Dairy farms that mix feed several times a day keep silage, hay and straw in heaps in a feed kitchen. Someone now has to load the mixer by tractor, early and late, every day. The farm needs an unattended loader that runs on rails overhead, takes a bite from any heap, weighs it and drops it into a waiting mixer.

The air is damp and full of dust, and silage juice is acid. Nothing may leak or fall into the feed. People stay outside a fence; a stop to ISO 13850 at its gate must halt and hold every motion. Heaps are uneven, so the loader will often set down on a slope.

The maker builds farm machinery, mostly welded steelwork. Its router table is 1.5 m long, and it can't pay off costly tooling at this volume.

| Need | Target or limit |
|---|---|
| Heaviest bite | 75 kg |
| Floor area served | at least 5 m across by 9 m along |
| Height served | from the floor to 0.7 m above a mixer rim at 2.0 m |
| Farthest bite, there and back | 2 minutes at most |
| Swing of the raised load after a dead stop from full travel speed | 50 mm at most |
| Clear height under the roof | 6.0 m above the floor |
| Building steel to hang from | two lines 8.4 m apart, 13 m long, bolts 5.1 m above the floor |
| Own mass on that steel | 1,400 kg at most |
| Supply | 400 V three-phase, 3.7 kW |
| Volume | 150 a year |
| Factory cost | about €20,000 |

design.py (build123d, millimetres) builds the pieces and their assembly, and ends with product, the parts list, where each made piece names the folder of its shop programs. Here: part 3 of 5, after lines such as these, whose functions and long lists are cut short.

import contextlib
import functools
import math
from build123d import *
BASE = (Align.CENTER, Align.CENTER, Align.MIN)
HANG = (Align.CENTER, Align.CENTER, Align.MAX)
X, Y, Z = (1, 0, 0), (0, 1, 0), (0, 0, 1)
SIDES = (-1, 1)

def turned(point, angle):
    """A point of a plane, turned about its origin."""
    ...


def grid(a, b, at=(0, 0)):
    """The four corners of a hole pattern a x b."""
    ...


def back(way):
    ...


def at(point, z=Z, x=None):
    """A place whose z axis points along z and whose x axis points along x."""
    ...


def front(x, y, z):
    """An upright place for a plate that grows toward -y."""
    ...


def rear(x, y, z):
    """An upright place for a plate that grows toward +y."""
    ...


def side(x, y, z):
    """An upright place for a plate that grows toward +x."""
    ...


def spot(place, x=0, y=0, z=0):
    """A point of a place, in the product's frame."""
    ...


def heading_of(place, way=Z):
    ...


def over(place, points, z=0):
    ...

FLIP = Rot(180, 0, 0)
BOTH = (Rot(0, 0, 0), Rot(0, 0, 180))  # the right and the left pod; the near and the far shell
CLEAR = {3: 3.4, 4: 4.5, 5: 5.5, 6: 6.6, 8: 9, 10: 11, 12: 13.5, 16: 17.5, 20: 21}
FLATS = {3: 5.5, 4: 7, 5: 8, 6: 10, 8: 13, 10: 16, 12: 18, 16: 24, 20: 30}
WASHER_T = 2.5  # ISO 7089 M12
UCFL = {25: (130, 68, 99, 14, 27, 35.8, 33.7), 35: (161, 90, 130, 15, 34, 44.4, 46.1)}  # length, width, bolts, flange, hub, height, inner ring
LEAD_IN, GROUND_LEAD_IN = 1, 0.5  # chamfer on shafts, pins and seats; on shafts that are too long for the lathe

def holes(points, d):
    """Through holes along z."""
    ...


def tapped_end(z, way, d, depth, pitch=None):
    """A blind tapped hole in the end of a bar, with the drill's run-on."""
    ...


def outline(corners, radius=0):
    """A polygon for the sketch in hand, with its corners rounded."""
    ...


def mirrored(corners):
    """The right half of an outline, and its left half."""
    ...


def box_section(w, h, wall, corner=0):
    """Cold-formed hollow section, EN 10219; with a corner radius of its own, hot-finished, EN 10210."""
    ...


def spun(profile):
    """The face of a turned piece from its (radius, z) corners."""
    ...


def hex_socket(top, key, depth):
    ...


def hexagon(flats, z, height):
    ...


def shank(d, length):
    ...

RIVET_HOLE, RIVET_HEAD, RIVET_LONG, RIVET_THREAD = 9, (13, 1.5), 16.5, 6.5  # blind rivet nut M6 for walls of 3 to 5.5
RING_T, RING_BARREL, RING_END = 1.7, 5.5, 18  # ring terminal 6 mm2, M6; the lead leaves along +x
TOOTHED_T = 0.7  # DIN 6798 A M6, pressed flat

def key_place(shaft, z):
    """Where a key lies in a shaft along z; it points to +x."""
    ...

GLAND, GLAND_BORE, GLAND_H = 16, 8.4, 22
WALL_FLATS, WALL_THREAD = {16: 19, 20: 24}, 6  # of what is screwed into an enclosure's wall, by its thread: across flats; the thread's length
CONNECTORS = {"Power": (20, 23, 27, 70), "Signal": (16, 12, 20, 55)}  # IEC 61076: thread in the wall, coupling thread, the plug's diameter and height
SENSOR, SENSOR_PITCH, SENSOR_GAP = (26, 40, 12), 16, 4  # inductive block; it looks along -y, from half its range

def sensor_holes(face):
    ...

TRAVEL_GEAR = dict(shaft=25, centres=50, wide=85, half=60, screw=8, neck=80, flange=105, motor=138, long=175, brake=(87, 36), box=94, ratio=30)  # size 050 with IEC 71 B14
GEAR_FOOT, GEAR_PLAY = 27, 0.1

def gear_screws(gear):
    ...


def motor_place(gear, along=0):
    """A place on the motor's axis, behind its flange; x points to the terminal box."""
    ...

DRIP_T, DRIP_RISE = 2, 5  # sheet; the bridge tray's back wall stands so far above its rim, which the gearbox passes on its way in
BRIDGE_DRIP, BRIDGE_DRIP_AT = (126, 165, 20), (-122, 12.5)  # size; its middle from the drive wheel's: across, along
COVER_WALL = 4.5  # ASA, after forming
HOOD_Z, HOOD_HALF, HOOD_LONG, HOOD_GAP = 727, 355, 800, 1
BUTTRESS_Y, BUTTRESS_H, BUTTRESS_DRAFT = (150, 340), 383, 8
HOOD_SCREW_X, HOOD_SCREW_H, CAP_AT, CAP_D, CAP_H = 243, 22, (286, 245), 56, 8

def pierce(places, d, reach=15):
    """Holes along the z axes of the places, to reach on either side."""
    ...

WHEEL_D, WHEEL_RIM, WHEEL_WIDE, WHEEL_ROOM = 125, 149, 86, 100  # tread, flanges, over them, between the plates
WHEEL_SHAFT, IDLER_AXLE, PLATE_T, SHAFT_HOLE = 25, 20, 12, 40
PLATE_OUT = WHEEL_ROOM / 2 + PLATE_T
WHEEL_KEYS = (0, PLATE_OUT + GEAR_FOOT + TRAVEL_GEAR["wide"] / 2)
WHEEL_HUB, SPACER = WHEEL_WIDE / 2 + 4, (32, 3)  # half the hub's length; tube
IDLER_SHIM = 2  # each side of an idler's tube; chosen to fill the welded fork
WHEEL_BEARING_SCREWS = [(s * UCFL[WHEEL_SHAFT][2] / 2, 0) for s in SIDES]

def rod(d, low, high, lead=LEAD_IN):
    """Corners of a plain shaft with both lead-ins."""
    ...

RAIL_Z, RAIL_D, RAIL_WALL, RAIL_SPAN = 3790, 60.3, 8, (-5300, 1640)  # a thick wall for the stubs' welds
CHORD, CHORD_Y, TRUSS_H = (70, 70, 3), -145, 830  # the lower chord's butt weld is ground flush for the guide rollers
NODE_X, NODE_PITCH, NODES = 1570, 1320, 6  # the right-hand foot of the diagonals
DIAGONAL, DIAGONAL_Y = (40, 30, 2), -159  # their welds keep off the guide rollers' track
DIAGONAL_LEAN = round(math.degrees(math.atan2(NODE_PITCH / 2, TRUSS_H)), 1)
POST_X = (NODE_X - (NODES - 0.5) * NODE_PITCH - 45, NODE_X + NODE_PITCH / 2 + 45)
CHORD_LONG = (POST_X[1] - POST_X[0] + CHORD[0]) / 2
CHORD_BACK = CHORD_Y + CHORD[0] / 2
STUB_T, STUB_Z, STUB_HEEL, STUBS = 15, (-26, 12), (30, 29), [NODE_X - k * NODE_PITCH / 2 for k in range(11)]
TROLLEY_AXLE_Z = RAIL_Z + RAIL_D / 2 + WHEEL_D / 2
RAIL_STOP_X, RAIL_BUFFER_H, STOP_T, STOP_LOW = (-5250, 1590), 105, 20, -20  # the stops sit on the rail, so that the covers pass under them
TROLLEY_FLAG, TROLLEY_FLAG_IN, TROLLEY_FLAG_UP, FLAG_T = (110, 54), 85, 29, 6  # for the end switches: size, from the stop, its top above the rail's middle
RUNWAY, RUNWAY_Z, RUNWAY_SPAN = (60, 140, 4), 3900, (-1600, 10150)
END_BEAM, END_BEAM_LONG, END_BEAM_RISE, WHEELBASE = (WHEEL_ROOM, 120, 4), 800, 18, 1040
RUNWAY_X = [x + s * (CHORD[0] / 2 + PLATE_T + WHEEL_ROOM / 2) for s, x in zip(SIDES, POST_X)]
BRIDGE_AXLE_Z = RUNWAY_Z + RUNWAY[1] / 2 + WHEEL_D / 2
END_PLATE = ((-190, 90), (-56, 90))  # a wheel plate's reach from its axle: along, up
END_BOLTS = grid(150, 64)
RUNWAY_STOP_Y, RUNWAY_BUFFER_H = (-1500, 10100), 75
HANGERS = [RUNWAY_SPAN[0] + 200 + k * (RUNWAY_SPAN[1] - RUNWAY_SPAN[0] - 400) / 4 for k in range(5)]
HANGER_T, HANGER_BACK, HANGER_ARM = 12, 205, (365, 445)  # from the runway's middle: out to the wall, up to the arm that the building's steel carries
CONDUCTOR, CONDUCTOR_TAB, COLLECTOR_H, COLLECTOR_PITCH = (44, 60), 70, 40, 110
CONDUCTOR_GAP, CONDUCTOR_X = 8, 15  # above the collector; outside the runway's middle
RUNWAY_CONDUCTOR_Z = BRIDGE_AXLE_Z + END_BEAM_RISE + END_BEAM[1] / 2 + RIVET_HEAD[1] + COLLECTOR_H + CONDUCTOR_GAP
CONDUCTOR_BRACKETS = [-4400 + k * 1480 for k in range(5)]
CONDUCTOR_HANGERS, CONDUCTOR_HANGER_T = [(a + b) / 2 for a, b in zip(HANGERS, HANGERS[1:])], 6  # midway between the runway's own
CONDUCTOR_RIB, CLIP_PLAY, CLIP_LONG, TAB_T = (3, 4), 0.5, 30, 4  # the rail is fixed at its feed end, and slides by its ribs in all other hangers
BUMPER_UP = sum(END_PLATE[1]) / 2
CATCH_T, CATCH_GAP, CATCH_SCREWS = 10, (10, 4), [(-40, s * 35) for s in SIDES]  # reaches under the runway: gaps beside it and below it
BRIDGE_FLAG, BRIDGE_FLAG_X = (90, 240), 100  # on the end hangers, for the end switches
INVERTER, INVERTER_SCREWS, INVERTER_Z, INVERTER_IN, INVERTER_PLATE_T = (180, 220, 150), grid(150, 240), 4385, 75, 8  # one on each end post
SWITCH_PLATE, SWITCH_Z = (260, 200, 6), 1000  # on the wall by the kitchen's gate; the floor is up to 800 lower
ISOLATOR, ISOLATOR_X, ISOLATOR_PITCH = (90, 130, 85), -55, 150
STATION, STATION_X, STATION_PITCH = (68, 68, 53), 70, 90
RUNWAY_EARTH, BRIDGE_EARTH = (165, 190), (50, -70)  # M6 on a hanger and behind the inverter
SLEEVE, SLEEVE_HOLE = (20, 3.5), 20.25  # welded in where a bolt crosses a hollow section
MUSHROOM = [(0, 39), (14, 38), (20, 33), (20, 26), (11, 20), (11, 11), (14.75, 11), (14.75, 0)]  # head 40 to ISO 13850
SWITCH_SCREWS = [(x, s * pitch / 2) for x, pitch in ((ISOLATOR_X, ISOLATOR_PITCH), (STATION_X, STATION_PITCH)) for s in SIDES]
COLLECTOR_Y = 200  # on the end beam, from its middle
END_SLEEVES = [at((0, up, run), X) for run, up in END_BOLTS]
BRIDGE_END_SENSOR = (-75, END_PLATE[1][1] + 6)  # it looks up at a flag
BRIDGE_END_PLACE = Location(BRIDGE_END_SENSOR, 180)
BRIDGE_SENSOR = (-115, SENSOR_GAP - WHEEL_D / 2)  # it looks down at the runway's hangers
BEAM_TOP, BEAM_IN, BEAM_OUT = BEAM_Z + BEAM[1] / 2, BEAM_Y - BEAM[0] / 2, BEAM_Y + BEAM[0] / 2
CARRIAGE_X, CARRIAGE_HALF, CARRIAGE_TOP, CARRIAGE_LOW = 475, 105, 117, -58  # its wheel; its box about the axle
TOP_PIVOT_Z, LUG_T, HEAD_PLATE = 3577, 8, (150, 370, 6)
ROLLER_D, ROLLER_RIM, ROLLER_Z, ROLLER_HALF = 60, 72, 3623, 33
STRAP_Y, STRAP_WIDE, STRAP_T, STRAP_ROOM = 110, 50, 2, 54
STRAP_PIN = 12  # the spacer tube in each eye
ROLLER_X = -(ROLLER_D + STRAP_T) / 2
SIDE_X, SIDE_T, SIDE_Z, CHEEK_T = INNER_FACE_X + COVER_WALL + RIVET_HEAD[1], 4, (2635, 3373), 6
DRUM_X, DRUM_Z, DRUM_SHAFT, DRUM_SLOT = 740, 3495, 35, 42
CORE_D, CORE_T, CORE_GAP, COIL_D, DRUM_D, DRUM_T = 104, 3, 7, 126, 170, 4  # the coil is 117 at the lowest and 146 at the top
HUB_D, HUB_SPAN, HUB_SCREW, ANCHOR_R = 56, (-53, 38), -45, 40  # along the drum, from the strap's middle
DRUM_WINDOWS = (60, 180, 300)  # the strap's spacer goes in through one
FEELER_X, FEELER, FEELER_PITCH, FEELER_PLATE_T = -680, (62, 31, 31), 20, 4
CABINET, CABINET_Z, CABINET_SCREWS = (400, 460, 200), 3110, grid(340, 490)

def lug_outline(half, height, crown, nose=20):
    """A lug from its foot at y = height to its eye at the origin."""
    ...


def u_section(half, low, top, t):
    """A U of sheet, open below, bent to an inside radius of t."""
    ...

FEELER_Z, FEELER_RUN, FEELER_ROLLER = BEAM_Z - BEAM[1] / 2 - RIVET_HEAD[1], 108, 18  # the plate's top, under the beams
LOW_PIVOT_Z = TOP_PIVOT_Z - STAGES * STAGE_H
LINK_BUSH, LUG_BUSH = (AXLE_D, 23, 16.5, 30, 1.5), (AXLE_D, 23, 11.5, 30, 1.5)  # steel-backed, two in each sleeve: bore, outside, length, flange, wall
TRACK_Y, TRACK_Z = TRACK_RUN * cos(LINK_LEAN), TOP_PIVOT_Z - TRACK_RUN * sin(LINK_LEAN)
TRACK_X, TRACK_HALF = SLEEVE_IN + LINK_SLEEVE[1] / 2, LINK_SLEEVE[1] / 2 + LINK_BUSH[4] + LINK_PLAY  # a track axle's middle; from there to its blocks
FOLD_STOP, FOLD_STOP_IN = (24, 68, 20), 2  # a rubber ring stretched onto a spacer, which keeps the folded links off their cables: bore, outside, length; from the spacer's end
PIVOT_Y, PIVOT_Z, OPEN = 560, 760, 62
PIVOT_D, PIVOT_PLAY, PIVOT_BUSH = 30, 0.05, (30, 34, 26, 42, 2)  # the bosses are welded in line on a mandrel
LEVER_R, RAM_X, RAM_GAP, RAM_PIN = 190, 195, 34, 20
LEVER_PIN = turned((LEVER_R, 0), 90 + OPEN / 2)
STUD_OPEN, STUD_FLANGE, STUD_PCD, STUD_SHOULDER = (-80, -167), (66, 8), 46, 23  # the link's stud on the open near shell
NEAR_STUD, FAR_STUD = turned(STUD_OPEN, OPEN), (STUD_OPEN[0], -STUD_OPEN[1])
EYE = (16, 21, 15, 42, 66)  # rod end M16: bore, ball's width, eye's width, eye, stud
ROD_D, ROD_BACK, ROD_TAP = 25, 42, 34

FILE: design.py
def make_rod_end():
    """The ball's bore is z; the stud runs along x."""
    bore, ball, wide, eye, stud = EYE
    with BuildPart() as end:
        Cylinder(eye / 2, wide)
        Cylinder(bore / 2 + 3.5, ball)
        with Locations(at((eye / 2 - 4, 0, 0), X)):
            Cylinder(bore / 2, stud - eye / 2 + 4, align=BASE)
        holes([(0, 0)], bore)
    return end.part


NEAR_PIN = (STUD_OPEN[0] - PIVOT_Y, STUD_OPEN[1] + PIVOT_Z)
FAR_PIN = (PIVOT_Y - NEAR_STUD[0], PIVOT_Z - NEAR_STUD[1])
LINK_SPAN = math.dist(NEAR_PIN, FAR_PIN)
ROD_LONG = round(LINK_SPAN - 2 * ROD_BACK)


def make_link_rod():
    with BuildPart() as bar:
        Cylinder(ROD_D / 2, ROD_LONG)
        for s in SIDES:
            tapped_end(s * ROD_LONG / 2, s, 16, ROD_TAP)
    return bar.part


# ---------------------------------------------------------------- Grab frame and actuator
FRAME_X, FRAME_T, FRAME_Z = 283, 6, (733, 845)
DECK_HALF, DECK_TOP, DECK_T, END_BAR = 150, 837, 10, (40, 40, 3)
DECK_RIB, DECK_RIB_Y = (10, 30), 140  # under the deck
GRAB_EARTH = (-255, -80)  # M6 on the deck
TRAY, TRAY_X = (160, 345, 5), 188
POST_D, POST_TAP = 16, 22
POST_LONG = HOOD_Z + BUTTRESS_H - COVER_WALL - FRAME_Z[1]
PIVOT_SHAFT_SPAN = (-FRAME_X - FRAME_T - 3, FRAME_X + FRAME_T + 14)
KEEPER, KEEPER_DEEP, KEEPER_PITCH = (76, 26, 5), 5, 50  # a plate in the shaft's slot
KEEPER_UP = PIVOT_D / 2 - KEEPER_DEEP + KEEPER[1] / 2
RAM_SHUT, RAM_ROD, RAM_TUBE, RAM_MOTOR = 400, 35, 62, 86  # pin to pin, drawn in
RAM_PLATES = (RAM_X - RAM_GAP / 2 - LUG_T, RAM_X + RAM_GAP / 2)
RAM_FRONT = turned(LEVER_PIN, -OPEN)
RAM_REAR = (RAM_FRONT[0] + RAM_SHUT, RAM_FRONT[1])
FORK, FORK_T, FORK_PIN = (33, 75, 40), 6, 55  # half width, height, breadth; its pin
CELL, CELL_TAP, CELL_LIFT, CELL_ROD = (51, 19, 76), 16, 38, 80  # a load cell under each fork; above the deck, to be set by 8 either way on a threaded rod
SUPPLY, SUPPLY_SCREWS = (140, 290, 49), grid(100, 312)
SUPPLY_INLET = front(-48, -SUPPLY[1] / 2, 24)


def make_frame_plate():
    """The origin lies between the pivots."""
    low, top = (z - PIVOT_Z for z in FRAME_Z)
    end = HOOD_LONG - COVER_WALL - 4
    with BuildPart() as plate:
        with BuildSketch():
            add(outline(mirrored([(end, low - 2), (end, low + 48), (PIVOT_Y + 70, top)]), 6))
            with GridLocations(2 * PIVOT_Y, 1, 2, 1):
                Circle(40)
        extrude(amount=FRAME_T)
        holes([(s * PIVOT_Y, 0) for s in SIDES], PIVOT_D + 0.2)
        holes([(s * PIVOT_Y + k * KEEPER_PITCH / 2, KEEPER_UP) for s in SIDES for k in SIDES], 6)
    return plate.part


def make_deck():
    with BuildPart() as deck:
        Box(2 * FRAME_X, 2 * DECK_HALF, DECK_T, align=BASE)
        holes([(0, s * STRAP_Y) for s in SIDES], CLEAR[12])
        holes([GRAB_EARTH], 6)
    return deck.part


def make_deck_rib():
    with BuildPart() as rib:
        Box(*DECK_RIB, 2 * FRAME_X)
    return rib.part


def make_end_bar():
    with BuildPart() as bar:
        extrude(box_section(*END_BAR), FRAME_X, both=True)
        pierce([at((0, END_BAR[1] / 2, s * HOOD_SCREW_X), Y) for s in SIDES], RIVET_HOLE)
    return bar.part


def make_tray():
    with BuildPart() as tray:
        inner, outer, y = FRAME_X - TRAY_X - TRAY[0], FRAME_X - TRAY_X, TRAY[1] / 2
        extrude(outline([(inner, -y), (outer, -y), (outer, 40), (GRAB_BOX[0] / 2, 70), (GRAB_BOX[0] / 2, y), (inner, y)]), TRAY[2])  # cut away for the far shell's lever
        with BuildSketch():
            RectangleRounded(70, 260, 10)
        extrude(amount=TRAY[2], mode=Mode.SUBTRACT)
        holes(SUPPLY_SCREWS, 5)
    return tray.part


def make_low_lug():
    """The fold stops of the lowest cross land on its crown."""
    with BuildPart() as lug:
        extrude(lug_outline(45, DECK_TOP - LOW_PIVOT_Z, FOLD_STOP[1] / 2), LUG_T)
        holes([(0, 0)], LUG_BUSH[1])
    return lug.part


def make_ram_lug():
    """The origin is the actuator's rear pin."""
    foot = DECK_TOP - PIVOT_Z - RAM_REAR[1]
    with BuildPart() as lug:
        extrude(outline([(-78, foot), (190, foot), (190, foot + 12), (14, 26), (-24, 26), (-24, foot + 36), (-78, foot + 12)], 4), LUG_T)
        holes([(0, 0)], RAM_PIN)
    return lug.part


def make_hood_post():
    with BuildPart() as post:
        Cylinder(POST_D / 2, POST_LONG, align=BASE)
        tapped_end(POST_LONG, 1, 8, POST_TAP)
    return post.part


KEEPER_SLOT, KEEPER_FLOOR = (FRAME_X + FRAME_T - 0.2, KEEPER[2] + 0.4), PIVOT_D / 2 - KEEPER_DEEP - 0.1


def make_pivot_shaft():
    with BuildPart() as shaft:
        revolve(spun(rod(PIVOT_D - PIVOT_PLAY, *PIVOT_SHAFT_SPAN, GROUND_LEAD_IN)))
        with Locations((KEEPER_FLOOR, 0, KEEPER_SLOT[0])):
            Box(PIVOT_D, PIVOT_D, KEEPER_SLOT[1], align=(Align.MIN, Align.CENTER, Align.MIN), mode=Mode.SUBTRACT)
    return shaft.part


def make_shaft_keeper():
    with BuildPart() as keeper:
        with BuildSketch():
            RectangleRounded(*KEEPER[:2], 3)
        extrude(amount=KEEPER[2])
        holes([(s * KEEPER_PITCH / 2, 0) for s in SIDES], CLEAR[6])
    return keeper.part

def make_actuator_housing():
    """The rear pin is y; the rod points to +z and the motor lies at +x."""
    with BuildPart() as housing:
        with BuildSketch(Plane.XY.offset(30)):
            with Locations((RAM_MOTOR / 2 - 3, 0)):
                SlotCenterToCenter(RAM_MOTOR - 6, RAM_MOTOR)
        extrude(amount=62)
        fillet(housing.edges().group_by(Axis.Z)[0], 5)
        with Locations((0, 0, 92)):
            Cylinder(RAM_TUBE / 2, RAM_SHUT - 144, align=BASE)
        Box(42, RAM_GAP - 1, 32, align=BASE)
        Cylinder(21, RAM_GAP - 1, rotation=(90, 0, 0))
        pierce([at((0, 0, 0), Y)], RAM_PIN + 0.05, RAM_GAP)
        with Locations((RAM_MOTOR - 6, 0, 30)):
            Cylinder(9, 18, align=HANG)  # gland
        with Locations((0, 0, 92)):
            Cylinder(RAM_ROD / 2 + 0.1, RAM_SHUT, align=BASE, mode=Mode.SUBTRACT)
    return housing.part


def make_actuator_motor():
    with BuildPart() as motor:
        with Locations((RAM_MOTOR - 6, 0, 92)):
            Cylinder(RAM_MOTOR / 2 - 2, 180, align=BASE)
        fillet(motor.edges().group_by(Axis.Z)[-1], 6)
    return motor.part


def make_actuator_rod():
    with BuildPart() as ram:
        with Locations((0, 0, 95)):
            Cylinder(RAM_ROD / 2, RAM_SHUT - 95 - 40, align=BASE)
        with Locations((0, 0, RAM_SHUT)):
            Cylinder(RAM_GAP / 2 - 2, 40, align=HANG)
            Cylinder(21, RAM_GAP - 1, rotation=(90, 0, 0))
        pierce([at((0, 0, RAM_SHUT), Y)], RAM_PIN + 0.05, RAM_GAP)
    return ram.part


RAM_PIN_LONG, RAM_PIN_THREAD = RAM_GAP + 2 * LUG_T, (16, 22)


def make_ram_pin():
    """Shoulder screw, ISO 7379."""
    with BuildPart() as pin:
        (d, long), r = RAM_PIN_THREAD, RAM_PIN / 2 - 0.02
        revolve(spun([*shank(d, RAM_PIN_LONG + long)[:3], (d / 2, -RAM_PIN_LONG), (r - 0.5, -RAM_PIN_LONG), (r, 0.5 - RAM_PIN_LONG), (r, 0), (15, 0), (15, 14), (0, 14)]))
        hex_socket(14, 10, 8)
    return pin.part


def make_strap_fork():
    """A U, drawn open below; it stands on its web."""
    half, high, broad = FORK
    with BuildPart() as fork:
        extrude(u_section(half, -high, 0, FORK_T), broad / 2, both=True)
        pierce([at((0, 0, 0), Y)], CLEAR[12])
        pierce([at((0, -FORK_PIN, 0), X)], CLEAR[8], 2 * half)
    return fork.part


def make_load_cell():
    """S-shaped; it stands on z = 0, and its lead leaves at +x."""
    wide, thick, high = CELL
    with BuildPart() as cell:
        Box(*CELL, align=BASE)
        with Locations(*[(s * 10, 0, high / 2 + s * 16) for s in SIDES]):
            Box(wide, thick, 3, mode=Mode.SUBTRACT)
        pierce([Pos(0, 0, z) for z in (0, high)], 12, CELL_TAP)
    return cell.part


def make_threaded_rod():
    with BuildPart() as bar:
        revolve(spun(rod(12, -CELL_ROD, 0, 0.6)))
    return bar.part


STRAP_EYE_H = 110


def make_strap_eye():
    """The strap's sewn lower end."""
    with BuildPart() as eye:
        with BuildSketch():
            Circle(STRAP_PIN / 2 + STRAP_T)
            Rectangle(2 * STRAP_T, STRAP_EYE_H, align=(Align.CENTER, Align.MIN))
            Circle(STRAP_PIN / 2 + 0.05, mode=Mode.SUBTRACT)
        extrude(amount=STRAP_WIDE / 2, both=True)
    return eye.part


def make_grab_supply():
    with BuildPart() as supply:
        Box(*SUPPLY, align=BASE)
        with Locations((0, 0, SUPPLY[2])):
            with GridLocations(12, 1, 10, 1):
                Box(6, SUPPLY[1], 16, mode=Mode.SUBTRACT)  # fins
        Box(SUPPLY[0], SUPPLY[1] + 40, 4, align=BASE)
        holes(SUPPLY_SCREWS, CLEAR[5])
        pierce([SUPPLY_INLET], CONNECTORS["Power"][0], WALL_THREAD)
    return supply.part


# ---------------------------------------------------------------- Switchgear and boards
BOARD_T, BOARD_HOLE, BOARD_CORNER = 1.6, 3.2, 3
DRIVER_BOARD, DRIVER_HOLES = (90, 96), grid(80, 86)
CONTROL_BOARD, CONTROL_HOLES = (160, 100), grid(150, 90)
GRAB_BOX, GRAB_BOX_WALL, GRAB_BOX_LID, BOSS_H = (124, 280, 80), 4, 4, 12
DRIVER_AT = (0, 0)
GRAB_LID_SCREWS = grid(GRAB_BOX[0] - 12, GRAB_BOX[1] - 12)
GRAB_SOCKETS = {"actuator": ("Power", -22, 58), "supply": ("Power", 22, 58), "bus": ("Signal", -38, 24), "near cell": ("Signal", 38, 24), "far cell": ("Signal", 0, 24)}
CABINET_WALL, CABINET_FEET, PANEL, PANEL_T, PANEL_UP = 2, 24, (370, 360), 4, 14
CABINET_EARTH = (150, -205)
PANEL_SCREWS, CABINET_LID_SCREWS = grid(340, 330), grid(CABINET[0] - 16, CABINET[1] - 16)
CABINET_SOCKETS = {name: (kind, pitch * (k - (len(row) - 1) / 2), z) for kind, pitch, z, row in (  # in the cabinet's top: kind, across, from its back
    ("Power", 50, 150, ("hoist motor", "resistor", "trolley motor", "grab", "collector")),
    ("Signal", 40, 105, ("right lamp", "left lamp", "near feeler", "hoist encoder", "far feeler", "right end", "laser")),
    ("Signal", 40, 65, ("grab bus", "final limits", "working limits", "trolley encoder", "left end", "home"))) for k, name in enumerate(row)}
CABINET_GLANDS = {"earth": (160, 105), "aerial": (150, 150)}
CABINET_HOLES = [(CONNECTORS[kind][0], x, z) for kind, x, z in CABINET_SOCKETS.values()] + [(GLAND, *p) for p in CABINET_GLANDS.values()]
INVERTERS = {"Hoist inverter": ((108, 128, 135), (-110, 85)), "Travel inverter": ((108, 128, 81), (10, 85))}
INVERTER_PITCH = 140
RAIL_35, RAIL_35_Y, RAIL_35_SCREWS = (350, 35, 7.5), -90, (-168, 168)  # EN 60715
SWITCHGEAR = {"Breaker": ((54, 85, 70), [-130]), "Contactor": ((45, 80, 92), [-77, -29]), "Safety relay": ((22.5, 100, 112), [8]), "Control supply": ((40, 125, 113), [46]), "Radio link": ((17.5, 90, 65), [76.5]), "Terminal row": ((62, 50, 42), [118])}
CONTROL_PLUGS = {name: (22 * k - 55, y) for y, row in ((-42, ("hoist encoder", "trolley encoder", "near feeler", "far feeler", "working limits", "left end")),  # along both long edges
                                                       (42, ("home", "laser", "grab bus", "right lamp", "left lamp", "24 V in"))) for k, name in enumerate(row)}
CONTROL_PLUGS |= {"inverters": (-70, 12), "safety relay": (-70, -12), "right end": (72, -2)}  # on the short edges
DRIVER_PLUGS = {"supply": (-18, -36), "motor": (18, -36), "signal": (-6, 41), "cells": (26, 41)}
CONTROL_AT, STANDOFF_H, PLUG_H = (124, 75), 12, 8  # the height at which a lead enters its plug
STOP_BUTTON_AT, BUTTON_GASKET = (120, -150), (1.5, 1.2)  # free, squeezed
GASKET_T, GASKET_ROOM, CABINET_STOP, GRAB_BOX_STOP = 2, 1.6, 5, 3.5  # free; squeezed; radii of the stops that the lids seat on


def board(size, spots):
    with BuildPart() as card:
        with BuildSketch():
            RectangleRounded(*size, BOARD_CORNER)
        extrude(amount=BOARD_T)
        holes(spots, BOARD_HOLE)
    return card.part


def make_driver_board():
    return board(DRIVER_BOARD, DRIVER_HOLES)


def make_control_board():
    return board(CONTROL_BOARD, CONTROL_HOLES)


def driver_screws():
    return [(DRIVER_AT[0] + a, DRIVER_AT[1] + b) for a, b in DRIVER_HOLES]


def cut_gasket_seat(size, screws, stop):
    with BuildSketch(Plane.XY.offset(size[2])) as seat:
        Rectangle(*size[:2])
        with Locations(*screws):
            Circle(stop, mode=Mode.SUBTRACT)
    extrude(seat.sketch, -GASKET_ROOM, mode=Mode.SUBTRACT)


def make_gasket(size, screws, stop):
    """It lies on the enclosure's rim, and is drawn into the lid that squeezes it."""
    with BuildPart() as gasket:
        with BuildSketch(Plane.XY.offset(size[2] - GASKET_ROOM)):
            RectangleRounded(*size[:2], 6)
            Rectangle(size[0] - 12, size[1] - 12, mode=Mode.SUBTRACT)
            with Locations(*screws):
                Circle(stop + 2)
                Circle(stop + 0.1, mode=Mode.SUBTRACT)
        extrude(amount=GASKET_T)
    return gasket.part


def make_grab_box():
    wide, long, high = GRAB_BOX
    with BuildPart() as box:
        with BuildSketch():
            RectangleRounded(wide, long, 6)
        extrude(amount=high)
        with Locations((0, 0, GRAB_BOX_WALL)):
            Box(wide - 2 * GRAB_BOX_WALL, long - 2 * GRAB_BOX_WALL, high, align=BASE, mode=Mode.SUBTRACT)
        with Locations(*GRAB_LID_SCREWS):
            Cylinder(5.5, high, align=BASE)
        with Locations(*driver_screws()):
            Cylinder(3.5, BOSS_H, align=BASE)
        Box(wide, SUPPLY[1] + 40, 4, align=BASE)
        holes(SUPPLY_SCREWS, CLEAR[5])
        pierce([Pos(*p, high) for p in GRAB_LID_SCREWS], 4, 14)
        pierce([Pos(*p, BOSS_H) for p in driver_screws()], 3, 9)
        for kind, x, z in GRAB_SOCKETS.values():
            pierce([at((x, -long / 2, z), Y)], CONNECTORS[kind][0], GRAB_BOX_WALL + 1)
        cut_gasket_seat(GRAB_BOX, GRAB_LID_SCREWS, GRAB_BOX_STOP)
    return box.part


def make_lid(size, t, screws, d, button=None):
    with BuildPart() as lid:
        with BuildSketch():
            RectangleRounded(*size[:2], 6)
        extrude(amount=t)
        holes(screws, CLEAR[d])
        if button:
            holes([button], 22.3)
    return lid.part


def make_cabinet():
    wide, high, deep = CABINET
    floor = CABINET_FEET + CABINET_WALL
    with BuildPart() as cabinet:
        with BuildSketch(Plane.XY.offset(CABINET_FEET)):
            RectangleRounded(wide, high, 6)
        extrude(amount=deep - CABINET_FEET)
        with BuildSketch(Plane.XY.offset(floor)):
            with Locations((0, -1.5)):
                RectangleRounded(wide - 2 * CABINET_WALL, high - 2 * CABINET_WALL - 3, 4)  # the top is the gland plate
        extrude(amount=deep, mode=Mode.SUBTRACT)
        with Locations(*[(x, math.copysign(high / 2 + 5, y), CABINET_FEET) for x, y in CABINET_SCREWS]):
            Box(26, 44, CABINET_WALL, align=BASE)  # wall lugs
        with Locations(*[(*p, floor) for p in (*PANEL_SCREWS, CABINET_EARTH)]):
            Cylinder(7, PANEL_UP, align=BASE)
        with Locations(*[(*p, deep) for p in CABINET_LID_SCREWS]):
            Cylinder(7.5, 16, align=HANG)
        pierce([Pos(*p) for p in CABINET_SCREWS], CLEAR[8], floor + 1)
        pierce([Pos(*p, floor + PANEL_UP) for p in (*PANEL_SCREWS, CABINET_EARTH)], 6, 13)
        pierce([Pos(*p, deep) for p in CABINET_LID_SCREWS], 6, 13)
        for thread, x, z in CABINET_HOLES:
            pierce([at((x, high / 2, z), Y)], thread, 7)
        cut_gasket_seat(CABINET, CABINET_LID_SCREWS, CABINET_STOP)
    return cabinet.part


def make_cabinet_boss():
    with BuildPart() as boss:
        Cylinder(SLEEVE[0] / 2, CABINET_FEET, align=BASE)
        holes([(0, 0)], 8)
    return boss.part


def control_screws():
    """The control board stands on end, beside the inverters."""
    return [(CONTROL_AT[0] + y, CONTROL_AT[1] + x) for x, y in CONTROL_HOLES]


def make_mounting_panel():
    with BuildPart() as panel:
        with BuildSketch():
            RectangleRounded(*PANEL, 6)
        extrude(amount=PANEL_T)
        holes(PANEL_SCREWS, CLEAR[6])
        holes([(x, y + s * INVERTER_PITCH / 2) for _, (x, y) in INVERTERS.values() for s in SIDES] + [(x, RAIL_35_Y) for x in RAIL_35_SCREWS], 4)
        holes(control_screws(), 3)
    return panel.part


def make_inverter(size):
    with BuildPart() as inverter:
        Box(*size, align=BASE)
        chamfer(inverter.edges().group_by(Axis.Z)[-1], 4)
        with Locations((0, 0, 18)):
            with GridLocations(10, 1, 9, 1):
                Box(5, size[1], 26, mode=Mode.SUBTRACT)  # heat sink
        with Locations((0, 20, size[2])):
            Box(56, 50, 4, mode=Mode.SUBTRACT)  # keypad
        Box(size[0], INVERTER_PITCH + 12, 3, align=BASE)
        holes([(0, s * INVERTER_PITCH / 2) for s in SIDES], CLEAR[4])
    return inverter.part


def make_rail_35():
    long, wide, high = RAIL_35
    with BuildPart() as rail:
        with BuildSketch(Plane.YZ):
            add(outline(mirrored([(13.5, 0), (13.5, high - 1), (wide / 2, high - 1), (wide / 2, high), (12.5, high), (12.5, 1)])))
        extrude(amount=long / 2, both=True)
        holes([(x, 0) for x in RAIL_35_SCREWS], CLEAR[4])
    return rail.part


def make_switchgear(size):
    """A unit whose foot hooks behind the flanges of the 35 mm rail."""
    wide, high, deep = size
    with BuildPart() as unit:
        with BuildSketch(Plane.YZ):
            grip = [(RAIL_35[1] / 2, RAIL_35[2]), (RAIL_35[1] / 2, RAIL_35[2] - 1), (RAIL_35[1] / 2 - 0.7, RAIL_35[2] - 1), (RAIL_35[1] / 2, 3)]
            add(outline(mirrored([*grip, (high / 2, 3), (high / 2, 0.7 * deep), (0.3 * high, 0.7 * deep), (0.3 * high, deep)])))
        extrude(amount=wide / 2, both=True)
    return unit.part


def make_standoff():
    with BuildPart() as standoff:
        hexagon(FLATS[3], 0, STANDOFF_H)
        Cylinder(1.5, 6, align=HANG)
        pierce([Pos(0, 0, STANDOFF_H)], 3, 8)
    return standoff.part


def make_stop_button():
    with BuildPart() as button:
        revolve(spun([*MUSHROOM, (11, 0), (11, -18), (0, -18)]))
        with Locations((0, 0, -18)):
            Box(15, 15, 29, align=HANG)  # two opening contacts
    return button.part


# ---------------------------------------------------------------- Layout: every copy with its place and body, in the order of assembly
PLACES, BODIES, JOINS, ORDER = {}, {"runways": []}, [], []
BENCHES = [ORDER]  # the product, and the groups that are being built aside
JOINTS, LOOPS, COUPLES = [], [], []


def copy_of(piece, body, place):
    PLACES.setdefault(piece, []).append(place)
    BODIES.setdefault(body, []).append(f"{piece}-{len(PLACES[piece])}")
    return BODIES[body][-1]


def put(names, way, travel):
    BENCHES[-1].append({"put": names, "from": list(way), "travel": travel})


def in_place(name, how):
    BENCHES[-1].append({"put": [name], "in_place": how})
    return [name]


def bring(name, *path, **how):
    BENCHES[-1].append({"put": [name], "path": [list(move) for move in path], **how})


def join(names, others, kind):
    JOINS.extend([a, b, kind] for a in names for b in others)


def fit(piece, body, *places, way=Z, travel=100, weld=()):
    """Copies that come in along their own axis `way`."""
    names = [copy_of(piece, body, place) for place in places]
    for name, place in zip(names, places):
        put([name], heading_of(place, way), travel)
    join(names, weld, "weld")
    return names


@contextlib.contextmanager
def group(name, *path, **how):
    """What is built aside, and comes in along the path."""
    BENCHES.append([])
    yield
    ORDER.append({"group": name, "steps": BENCHES.pop()})
    bring("@" + name, *path, **how)


def screws(d, length, body, places, kind="Screw"):
    """Those that have no lock nut are set with medium threadlocker."""
    return fit(f"{kind} M{d}x{length}", body, *places, travel=max(length + 3, 30))


def bolts(d, length, grip, body, places, kind="Screw", room=3):
    names = screws(d, length, body, places, kind)
    fit(f"Lock nut M{d}", body, *[p * Pos(0, 0, -grip) * FLIP for p in places], travel=length - grip + room)
    return names


def cover_screws(body, places):
    fit("Large washer", body, *places, travel=20)
    screws(6, 25, body, [p * Pos(0, 0, 1.6) for p in places], "Button screw")


def rivet_nuts(body, places, wall):
    join(fit("Rivet nut", body, *places, travel=20), wall, "crimp")


def circlips(shaft, body, places):
    for place in places:
        in_place(copy_of(f"Circlip {shaft}", body, place), "opened")


def fit_connector(kind, body, place, *onward):
    for part in ("socket", "plug"):
        bring(copy_of(f"{kind} {part}", body, place), heading_of(place, (0, 0, 12)), *onward)


def fit_conductor(name, body, place, span, tabs, *path):
    with group(name.lower(), *path):
        fit(name, body, place)
        for z in tabs[1:]:
            fit("Sliding hanger", body, place * Pos(0, 0, z), travel=span[1] - z + 10)
    screws(8, 16, body, [place * Pos(0, CONDUCTOR[1] + CONDUCTOR_TAB, z + TAB_T) for z in tabs])


def fit_earth(body, place):
    """An earth screw of its own, on a bare spot; gives a corner before its ring terminal, and the terminal's end."""
    fit("Ring terminal", body, place, travel=10)
    fit("Earth lock washer", body, place * Pos(0, 0, RING_T), travel=10)
    screws(6, 10, body, [place * Pos(0, 0, RING_T + TOOTHED_T)])
    return [spot(place, RING_END + run, 0, RING_BARREL / 2) for run in (28, 0)]


def hinge(body, on, place, **more):
    JOINTS.append({"name": body, "type": "hinge", "on": on, "moves": body, "at": spot(place), "axis": heading_of(place), **more})


def fit_sensor(body, place):
    """An inductive switch; gives the place where its lead leaves along y."""
    fit("Proximity switch", body, place)
    screws(4, 20, body, over(place, sensor_holes((0, 0)), SENSOR[2]))
    return place * Pos(0, SENSOR[1], SENSOR[2] / 2)


def fit_bearing(shaft, body, turning, place):
    put([copy_of(f"Bearing housing {shaft}", body, place), copy_of(f"Bearing ring {shaft}", turning, place)], heading_of(place), 200 if shaft == DRUM_SHAFT else 50)


def fit_gearmotor(kind, gear, body, turning, place):
    motor, rotor = place * motor_place(gear), turning + " rotor"
    names = [copy_of(f"{kind} {part}", on, p) for part, on, p in (("gearbox", body, place), ("worm wheel", turning, place), ("motor frame", body, motor), ("stator", body, motor),
                                                                  ("rotor", rotor, motor), ("brake", body, motor), ("fan cowl", body, motor), ("encoder", body, motor))]
    put(names, heading_of(place), 130)
    hinge(rotor, body, motor)
    COUPLES.append({"follows": rotor, "drive": turning, "ratio": gear["ratio"], "between": [names[4], names[1]], "unit": True})
    screws(gear["screw"], GEAR_FOOT + gear["wide"] + gear["screw"], body, over(place, gear_screws(gear), GEAR_FOOT + gear["wide"]))
    return motor, names[3:5]


def wheel_hinge(body, wheel, axle, track, axis):
    hinge(wheel, body, axle)
    COUPLES.append({"follows": wheel, "drive": axis, "between": [BODIES[wheel][0], track], "friction": True})


def fit_drive(kind, body, wheel, axle, track):
    """Wheel, shaft, flange bearing and gearmotor between and on two plates; z points to the gearbox."""
    fit(f"{kind} drive wheel", wheel, axle, way=heading_of(axle.inverse(), back(Z)), travel=170)
    with group(wheel + " shaft", heading_of(axle, (0, 0, 280))):
        fit("Wheel shaft", wheel, axle)
        fit("Inner wheel spacer", wheel, axle * Pos(0, 0, WHEEL_HUB), travel=140)
        fit("Key 25", wheel, *[axle * key_place(WHEEL_SHAFT, z) for z in WHEEL_KEYS], travel=12)
    fit("Outer wheel spacer", wheel, axle * FLIP * Pos(0, 0, WHEEL_HUB), travel=60)
    bearing = axle * Pos(0, 0, -PLATE_OUT) * FLIP
    fit_bearing(WHEEL_SHAFT, body, wheel, bearing)
    fit("Washer M12", body, *over(bearing, WHEEL_BEARING_SCREWS, UCFL[WHEEL_SHAFT][3]), travel=30)
    screws(12, 30, body, over(bearing, WHEEL_BEARING_SCREWS, UCFL[WHEEL_SHAFT][3] + WASHER_T))
    wheel_hinge(body, wheel, axle, track, body)
    return fit_gearmotor("Travel", TRAVEL_GEAR, body, wheel, axle * Pos(0, 0, PLATE_OUT))


def fit_idler(kind, body, wheel, axle, track):
    put([copy_of(f"{kind} idler wheel", wheel, axle), copy_of(f"{kind} idler bearings", body, axle)], back(Z), 170)
    for z in (-WHEEL_ROOM / 2, WHEEL_ROOM / 2 - IDLER_SHIM):
        put([copy_of("Idler shim", body, axle * Pos(0, 0, z))], back(Z), 100)
    bolts(IDLER_AXLE, 160, 2 * PLATE_OUT, body, [axle * Pos(0, 0, PLATE_OUT)])
    wheel_hinge(body, wheel, axle, track, body)


# The runways
RUNWAY_HALVES = (RUNWAY_SPAN[0], sum(RUNWAY_SPAN) / 2)
RUNWAY_BEAMS, RUNWAY_HANGERS, RUNWAY_BUFFERS = {}, [], []
for s, x in zip(SIDES, RUNWAY_X):
    beams = RUNWAY_BEAMS[s] = fit("Runway beam", "runways", *[rear(x, y, RUNWAY_Z) for y in RUNWAY_HALVES], way=Y, travel=200)
    join(beams[:1], beams[1:], "weld")
    for y in HANGERS:
        RUNWAY_HANGERS += fit("Runway hanger", "runways", (front if s > 0 else rear)(x, y + s * HANGER_T / 2, RUNWAY_Z), way=X, weld=[beams[y > RUNWAY_HALVES[1]]])
    for beam, face, y in zip(beams, (front, rear), RUNWAY_STOP_Y):
        stop = face(x, y, RUNWAY_Z + RUNWAY[1] / 2)
        fit("Runway stop", "runways", stop, way=Y, weld=[beam])
        RUNWAY_BUFFERS += fit("Buffer", "runways", stop * Pos(0, RUNWAY_BUFFER_H) * FLIP, travel=25)
for y in CONDUCTOR_HANGERS:
    fit("Conductor hanger", "runways", front(RUNWAY_X[1], y + CONDUCTOR_HANGER_T / 2, RUNWAY_Z), way=X, weld=[beams[y > RUNWAY_HALVES[1]]])
for s, y, hanger in ((1, HANGERS[0], RUNWAY_HANGERS[-len(HANGERS)]), (-1, HANGERS[-1], RUNWAY_HANGERS[-1])):
    fit("Bridge flag", "runways", Pos(RUNWAY_X[1] + BRIDGE_FLAG_X, y + s * (HANGER_T + BRIDGE_FLAG[1]) / 2, BRIDGE_AXLE_Z + BRIDGE_END_SENSOR[1] + SENSOR_GAP), way=(0, s, 0), weld=[hanger])
EARTHS = {"runways": fit_earth("runways", front(RUNWAY_X[1], HANGERS[0] - HANGER_T / 2, RUNWAY_Z) * Location(RUNWAY_EARTH, 90))}
FEED_X = RUNWAY_X[1] + CONDUCTOR_X
WALL_PLATE = fit("Switch plate", "runways", at((RUNWAY_X[1] + HANGER_BACK, RUNWAY_SPAN[0] + ISOLATOR_X, SWITCH_Z), back(X), back(Y)))
ISOLATOR_PLACE, STATION_PLACE = over(PLACES["Switch plate"][0], [(ISOLATOR_X, 0), (STATION_X, 0)], SWITCH_PLATE[2])
fit("Isolator", "runways", ISOLATOR_PLACE)
put([copy_of("Stop station", "runways", STATION_PLACE), copy_of("Station head", "runways", STATION_PLACE * Pos(0, 0, STATION[2]))], back(X), 100)
screws(6, 12, "runways", over(PLACES["Switch plate"][0], SWITCH_SCREWS, SWITCH_PLATE[2] + 6))

# The bridge
BRIDGE_MOTORS, BRIDGE_SENSORS, BUMPERS = {}, {s: [] for s in SIDES}, []
END_FRAMES = {s: Location((x, CHORD_Y, BRIDGE_AXLE_Z), 90 - 90 * s) for s, x in zip(SIDES, RUNWAY_X)}  # x points away from the kitchen
INVERTER_PLACES = {s: rear(x - s * INVERTER_IN, CHORD_BACK, INVERTER_Z) for s, x in zip(SIDES, POST_X)}
with group("bridge", (0, (CONDUCTOR_HANGERS[0] + HANGERS[1]) / 2 - CHORD_Y, 0), (0, 0, 800)):  # lowered between two hangers
    chord_starts = [POST_X[0] - CHORD[0] / 2 + k * CHORD_LONG for k in range(2)]
    half_of = lambda chord, x: [chord[x > chord_starts[1]]]
    low = fit("Lower chord", "bridge", *[side(x, CHORD_Y, RAIL_Z) for x in chord_starts], way=Y)
    posts = [fit("End post", "bridge", Pos(x, CHORD_Y, RAIL_Z + CHORD[1] / 2), weld=half_of(low, x))[0] for x in POST_X]
    diagonals = {}
    for k in range(NODES):
        for s in SIDES:
            x = NODE_X - k * NODE_PITCH
            diagonals[x + s * NODE_PITCH / 2.1] = fit("Diagonal", "bridge", Pos(x + s * NODE_PITCH / 4, DIAGONAL_Y, RAIL_Z + TRUSS_H / 2) * Rot(0, 0, 90 - 90 * s) * Rot(0, DIAGONAL_LEAN, 0), way=Y, weld=half_of(low, x + s * 28))
    top = fit("Chord", "bridge", *[side(x, CHORD_Y, RAIL_Z + TRUSS_H) for x in chord_starts], way=Y)
    for x, diagonal in diagonals.items():
        join(diagonal, half_of(top, x), "weld")
    stubs = [fit("Rail stub", "bridge", side(x - STUB_T / 2, 0, RAIL_Z), way=X, weld=half_of(low, x)) for x in STUBS]
    RAILS = fit("Rail", "bridge", *[side(x, 0, RAIL_Z) for x in (RAIL_SPAN[0], sum(RAIL_SPAN) / 2)], way=X)
    for x, stub in zip(STUBS, stubs):
        join(stub, [RAILS[x > sum(RAIL_SPAN) / 2]], "weld")
    for pair in (low, top, RAILS, *zip(posts, top)):
        join(pair[:1], pair[1:], "weld")
    RAIL_BUFFERS = []
    for s, x, rail in zip(SIDES, RAIL_STOP_X, RAILS):
        stop = at((x, 0, RAIL_Z), (s, 0, 0), (0, s, 0))
        fit("Rail stop", "bridge", stop, weld=[rail])
        RAIL_BUFFERS += fit("Buffer", "bridge", stop * Pos(0, RAIL_BUFFER_H) * FLIP, travel=25)
        fit("Trolley flag", "bridge", Pos(x - s * TROLLEY_FLAG_IN, CHORD_BACK + TROLLEY_FLAG[1] / 2, RAIL_Z + TROLLEY_FLAG_UP - FLAG_T), weld=half_of(low, x))
    for s, x, rail in zip(SIDES, RAIL_SPAN, RAILS):
        join(fit("Rail plug", "bridge", at((x, 0, RAIL_Z), (s, 0, 0)), travel=30), [rail], "press")
    for s, x, chord in zip(SIDES, POST_X, top):
        join(fit("Chord plug", "bridge", at((x + s * CHORD[0] / 2, CHORD_Y, RAIL_Z + TRUSS_H), (s, 0, 0)), travel=30), [chord], "press")
    for x in CONDUCTOR_BRACKETS:
        fit("Conductor bracket", "bridge", side(x, 0, RAIL_Z + TRUSS_H), way=X, weld=half_of(top, x))
    for place, post in zip(INVERTER_PLACES.values(), posts):
        fit("Inverter plate", "bridge", place, weld=[post])
    EARTHS["bridge"] = fit_earth("bridge", INVERTER_PLACES[1] * Location(BRIDGE_EARTH, -90) * FLIP)
    for (s, end), post, name, kind in zip(END_FRAMES.items(), posts, ("left", "right"), ("Floating", "Guiding")):
        flange = end * side(-PLATE_OUT, 0, END_BEAM_RISE)
        fit("Post flange", "bridge", flange, weld=[post])
        with group(f"{name} end carriage", (s * 200, 0, 0)):
            beam = fit("End beam", "bridge", end * rear(0, 0, END_BEAM_RISE))
            fit("End beam sleeve", "bridge", *[PLACES["End beam"][-1] * p for p in END_SLEEVES], travel=120, weld=beam)
            collector = end * Location((CONDUCTOR_X, COLLECTOR_Y, END_BEAM_RISE + END_BEAM[1] / 2), 90)
            rivet_nuts("bridge", over(collector, [(k * COLLECTOR_PITCH / 2, 0) for k in SIDES]), beam)
            for k, plate in zip(SIDES, ("Drive plate", "Idler plate")):
                faces = [end * at((x, k * WHEELBASE / 2, 0), (k, 0, 0), (0, k, 0)) for x in (k * WHEEL_ROOM / 2, -k * PLATE_OUT)]
                plates = fit(plate, "bridge", faces[0], weld=beam) + fit(plate, "bridge", faces[1], way=back(Z), weld=beam)
                BUMPERS += fit("Bumper plate", "bridge", end * at((0, k * (WHEELBASE / 2 + END_PLATE[0][1]), BUMPER_UP), (0, k, 0)), weld=plates)
                if k < 0:
                    fit("Bridge drip tray", "bridge", end * Pos(BRIDGE_DRIP_AT[0], BRIDGE_DRIP_AT[1] - WHEELBASE / 2, END_PLATE[1][0] - DRIP_RISE - BRIDGE_DRIP[2]), way=back(Z), weld=plates[:1])
                if s > 0:
                    outside = faces[0] * Pos(0, 0, PLATE_T) if k > 0 else faces[1]
                    BRIDGE_SENSORS[s].append(fit_sensor("bridge", outside * BRIDGE_END_PLACE * Rot(0, 90 - 90 * k, 0)))
            BRIDGE_SENSORS[s].append(fit_sensor("bridge", faces[0] * Pos(*BRIDGE_SENSOR, PLATE_T)))
            fit_idler(kind, "bridge", f"{name} bridge idler", end * at((0, WHEELBASE / 2, 0), back(X)), RUNWAY_BEAMS[s][0])
            BRIDGE_MOTORS[s] = fit_drive(kind, "bridge", f"{name} bridge wheel", end * at((0, -WHEELBASE / 2, 0), back(X)), RUNWAY_BEAMS[s][0])
        bolts(12, 130, WHEEL_ROOM + PLATE_T, "bridge", [p * FLIP for p in over(flange, END_BOLTS)])
    BRIDGE_COLLECTOR = collector * Pos(0, 0, RIVET_HEAD[1])
    fit("Collector", "bridge", BRIDGE_COLLECTOR)
    screws(6, 25, "bridge", over(BRIDGE_COLLECTOR, [(s * COLLECTOR_PITCH / 2, 0) for s in SIDES], 6))
    for place in INVERTER_PLACES.values():
        fit("Bridge inverter", "bridge", place * Pos(0, 0, INVERTER_PLATE_T))
        screws(6, 12, "bridge", over(place, INVERTER_SCREWS, INVERTER_PLATE_T + 6))

BUMPER_Y = WHEELBASE / 2 + END_PLATE[0][1] + PLATE_T
for end in END_FRAMES.values():
    for k in SIDES:
        fit("Runway catch", "bridge", end * front(0, k * (BUMPER_Y + CATCH_T / 2) + CATCH_T / 2, BUMPER_UP), way=back(X))
        screws(10, 20, "bridge", over(end * at((0, k * (BUMPER_Y + CATCH_T), BUMPER_UP), (0, k, 0)), CATCH_SCREWS))

RUNWAY_CONDUCTOR = ((HANGERS[0] - 40, HANGERS[-1] + 80), sorted([y + HANGER_T / 2 for y in HANGERS] + [y + CONDUCTOR_HANGER_T / 2 for y in CONDUCTOR_HANGERS]))  # span, tabs
fit_conductor("Runway conductor", "runways", rear(FEED_X, 0, RUNWAY_CONDUCTOR_Z), *RUNWAY_CONDUCTOR, (0, 20, 0), (0, 0, 35), (-45, 0, 0), (0, 0, 500))


# The trolley
def fit_cabinet(place):
    fit("Cabinet", "trolley", place, travel=300)
    screws(8, 16, "trolley", over(place, CABINET_SCREWS, CABINET_FEET + CABINET_WALL))
    for kind, x, z in reversed(CABINET_SOCKETS.values()):
        fit_connector(kind, "trolley", place * at((x, CABINET[1] / 2, z), Y), heading_of(place, (0, 0, 250)))
    fit("Gland", "trolley", *[place * at((x, CABINET[1] / 2, z), Y) for x, z in CABINET_GLANDS.values()], travel=10)
    panel = place * Pos(0, 0, CABINET_FEET + CABINET_WALL + PANEL_UP)
    EARTHS["cabinet"] = fit_earth("trolley", panel * Location(CABINET_EARTH, 180))
    deck = panel * Pos(0, 0, PANEL_T)
    fit("Mounting panel", "trolley", panel, travel=200)
    screws(6, 12, "trolley", over(deck, PANEL_SCREWS))
    for name, (_, middle) in INVERTERS.items():
        fit(name, "trolley", deck * Pos(*middle), travel=200)
        screws(4, 8, "trolley", over(deck * Pos(*middle), [(0, s * INVERTER_PITCH / 2) for s in SIDES], 3))
    rail = fit("Mounting rail", "trolley", deck * Pos(0, RAIL_35_Y), travel=200)
    screws(4, 6, "trolley", over(deck, [(x, RAIL_35_Y) for x in RAIL_35_SCREWS], 1))
    for name, (_, spots) in SWITCHGEAR.items():
        join(fit(name, "trolley", *over(deck, [(x, RAIL_35_Y) for x in spots]), travel=200), rail, "snap")
    fit("Standoff", "trolley", *over(deck, control_screws()), travel=10)
    fit("Control board", "trolley", deck * Location((*CONTROL_AT, STANDOFF_H), 90), travel=200)
    screws(3, 8, "trolley", over(deck, control_screws(), STANDOFF_H + BOARD_T))
    fit("Cabinet gasket", "trolley", place, travel=20)
    lid = place * Pos(0, 0, CABINET[2])
    with group("cabinet lid", heading_of(place, (0, 0, 100))):
        fit("Cabinet lid", "trolley", lid)
        fit("Button gasket", "trolley", lid * Pos(*STOP_BUTTON_AT, CABINET_WALL))
        fit("Stop button", "trolley", lid * Pos(*STOP_BUTTON_AT, CABINET_WALL + BUTTON_GASKET[1]))
        fit("Button nut", "trolley", lid * Pos(*STOP_BUTTON_AT) * FLIP, travel=55)
    screws(6, 12, "trolley", over(lid, CABINET_LID_SCREWS, CABINET_WALL))
    return deck

def fit_drum(s):
    place = at((-DRUM_X, s * STRAP_Y, DRUM_Z), (0, s, 0), back(Z))
    with group(f"drum {s + 2}", (0, s * 340, 0)):
        hub = fit("Drum hub", "drum", place)
        flange = fit("Drum flange", "drum", place * Pos(0, 0, -STRAP_ROOM / 2 - DRUM_T), way=back(Z), weld=hub)
        core = fit("Drum core", "drum", place, weld=flange)
        fit("Drum flange", "drum", place * Pos(0, 0, STRAP_ROOM / 2), weld=hub + core)
        bring(copy_of("Strap spacer", "drum", place * Pos(ANCHOR_R, 0, -STRAP_ROOM / 2)), *[heading_of(place, move) for move in (turned((ANCHOR_R, 0), 2 * DRUM_WINDOWS[0]), (0, 0, 100))])
        join(in_place(copy_of("Strap coil", "drum", place), "wound"), core, "tie")
        bolts(8, 80, STRAP_ROOM + 2 * DRUM_T, "drum", [place * Pos(ANCHOR_R, 0, STRAP_ROOM / 2 + DRUM_T)])
    fit("Set screw", "drum", place * at((-DRUM_SHAFT / 2 - 10, 0, HUB_SCREW), back(X)), travel=15)


DRUM_AXIS = at((-DRUM_X, 0, DRUM_Z), Y, back(Z))
CARRIAGES = {s: (front if s > 0 else rear)(s * CARRIAGE_X, 0, TROLLEY_AXLE_Z) for s in SIDES}  # x points to the nearer pod
CABINET_PLACE = side(SIDE_X + SIDE_T, 0, CABINET_Z)
ROLLER_AXIS, FEELER_PLACE, END_LEADS = rear(ROLLER_X, 0, ROLLER_Z), Pos(FEELER_X, 0, FEELER_Z), {}
LIMIT_PLACE = front(-DRUM_X, -BEAM_OUT - CHEEK_T, DRUM_Z)
TRACKS = [turn * side(TRACK_X, TRACK_Y, TRACK_Z) for turn in BOTH[::-1]]  # of the left and the right top link
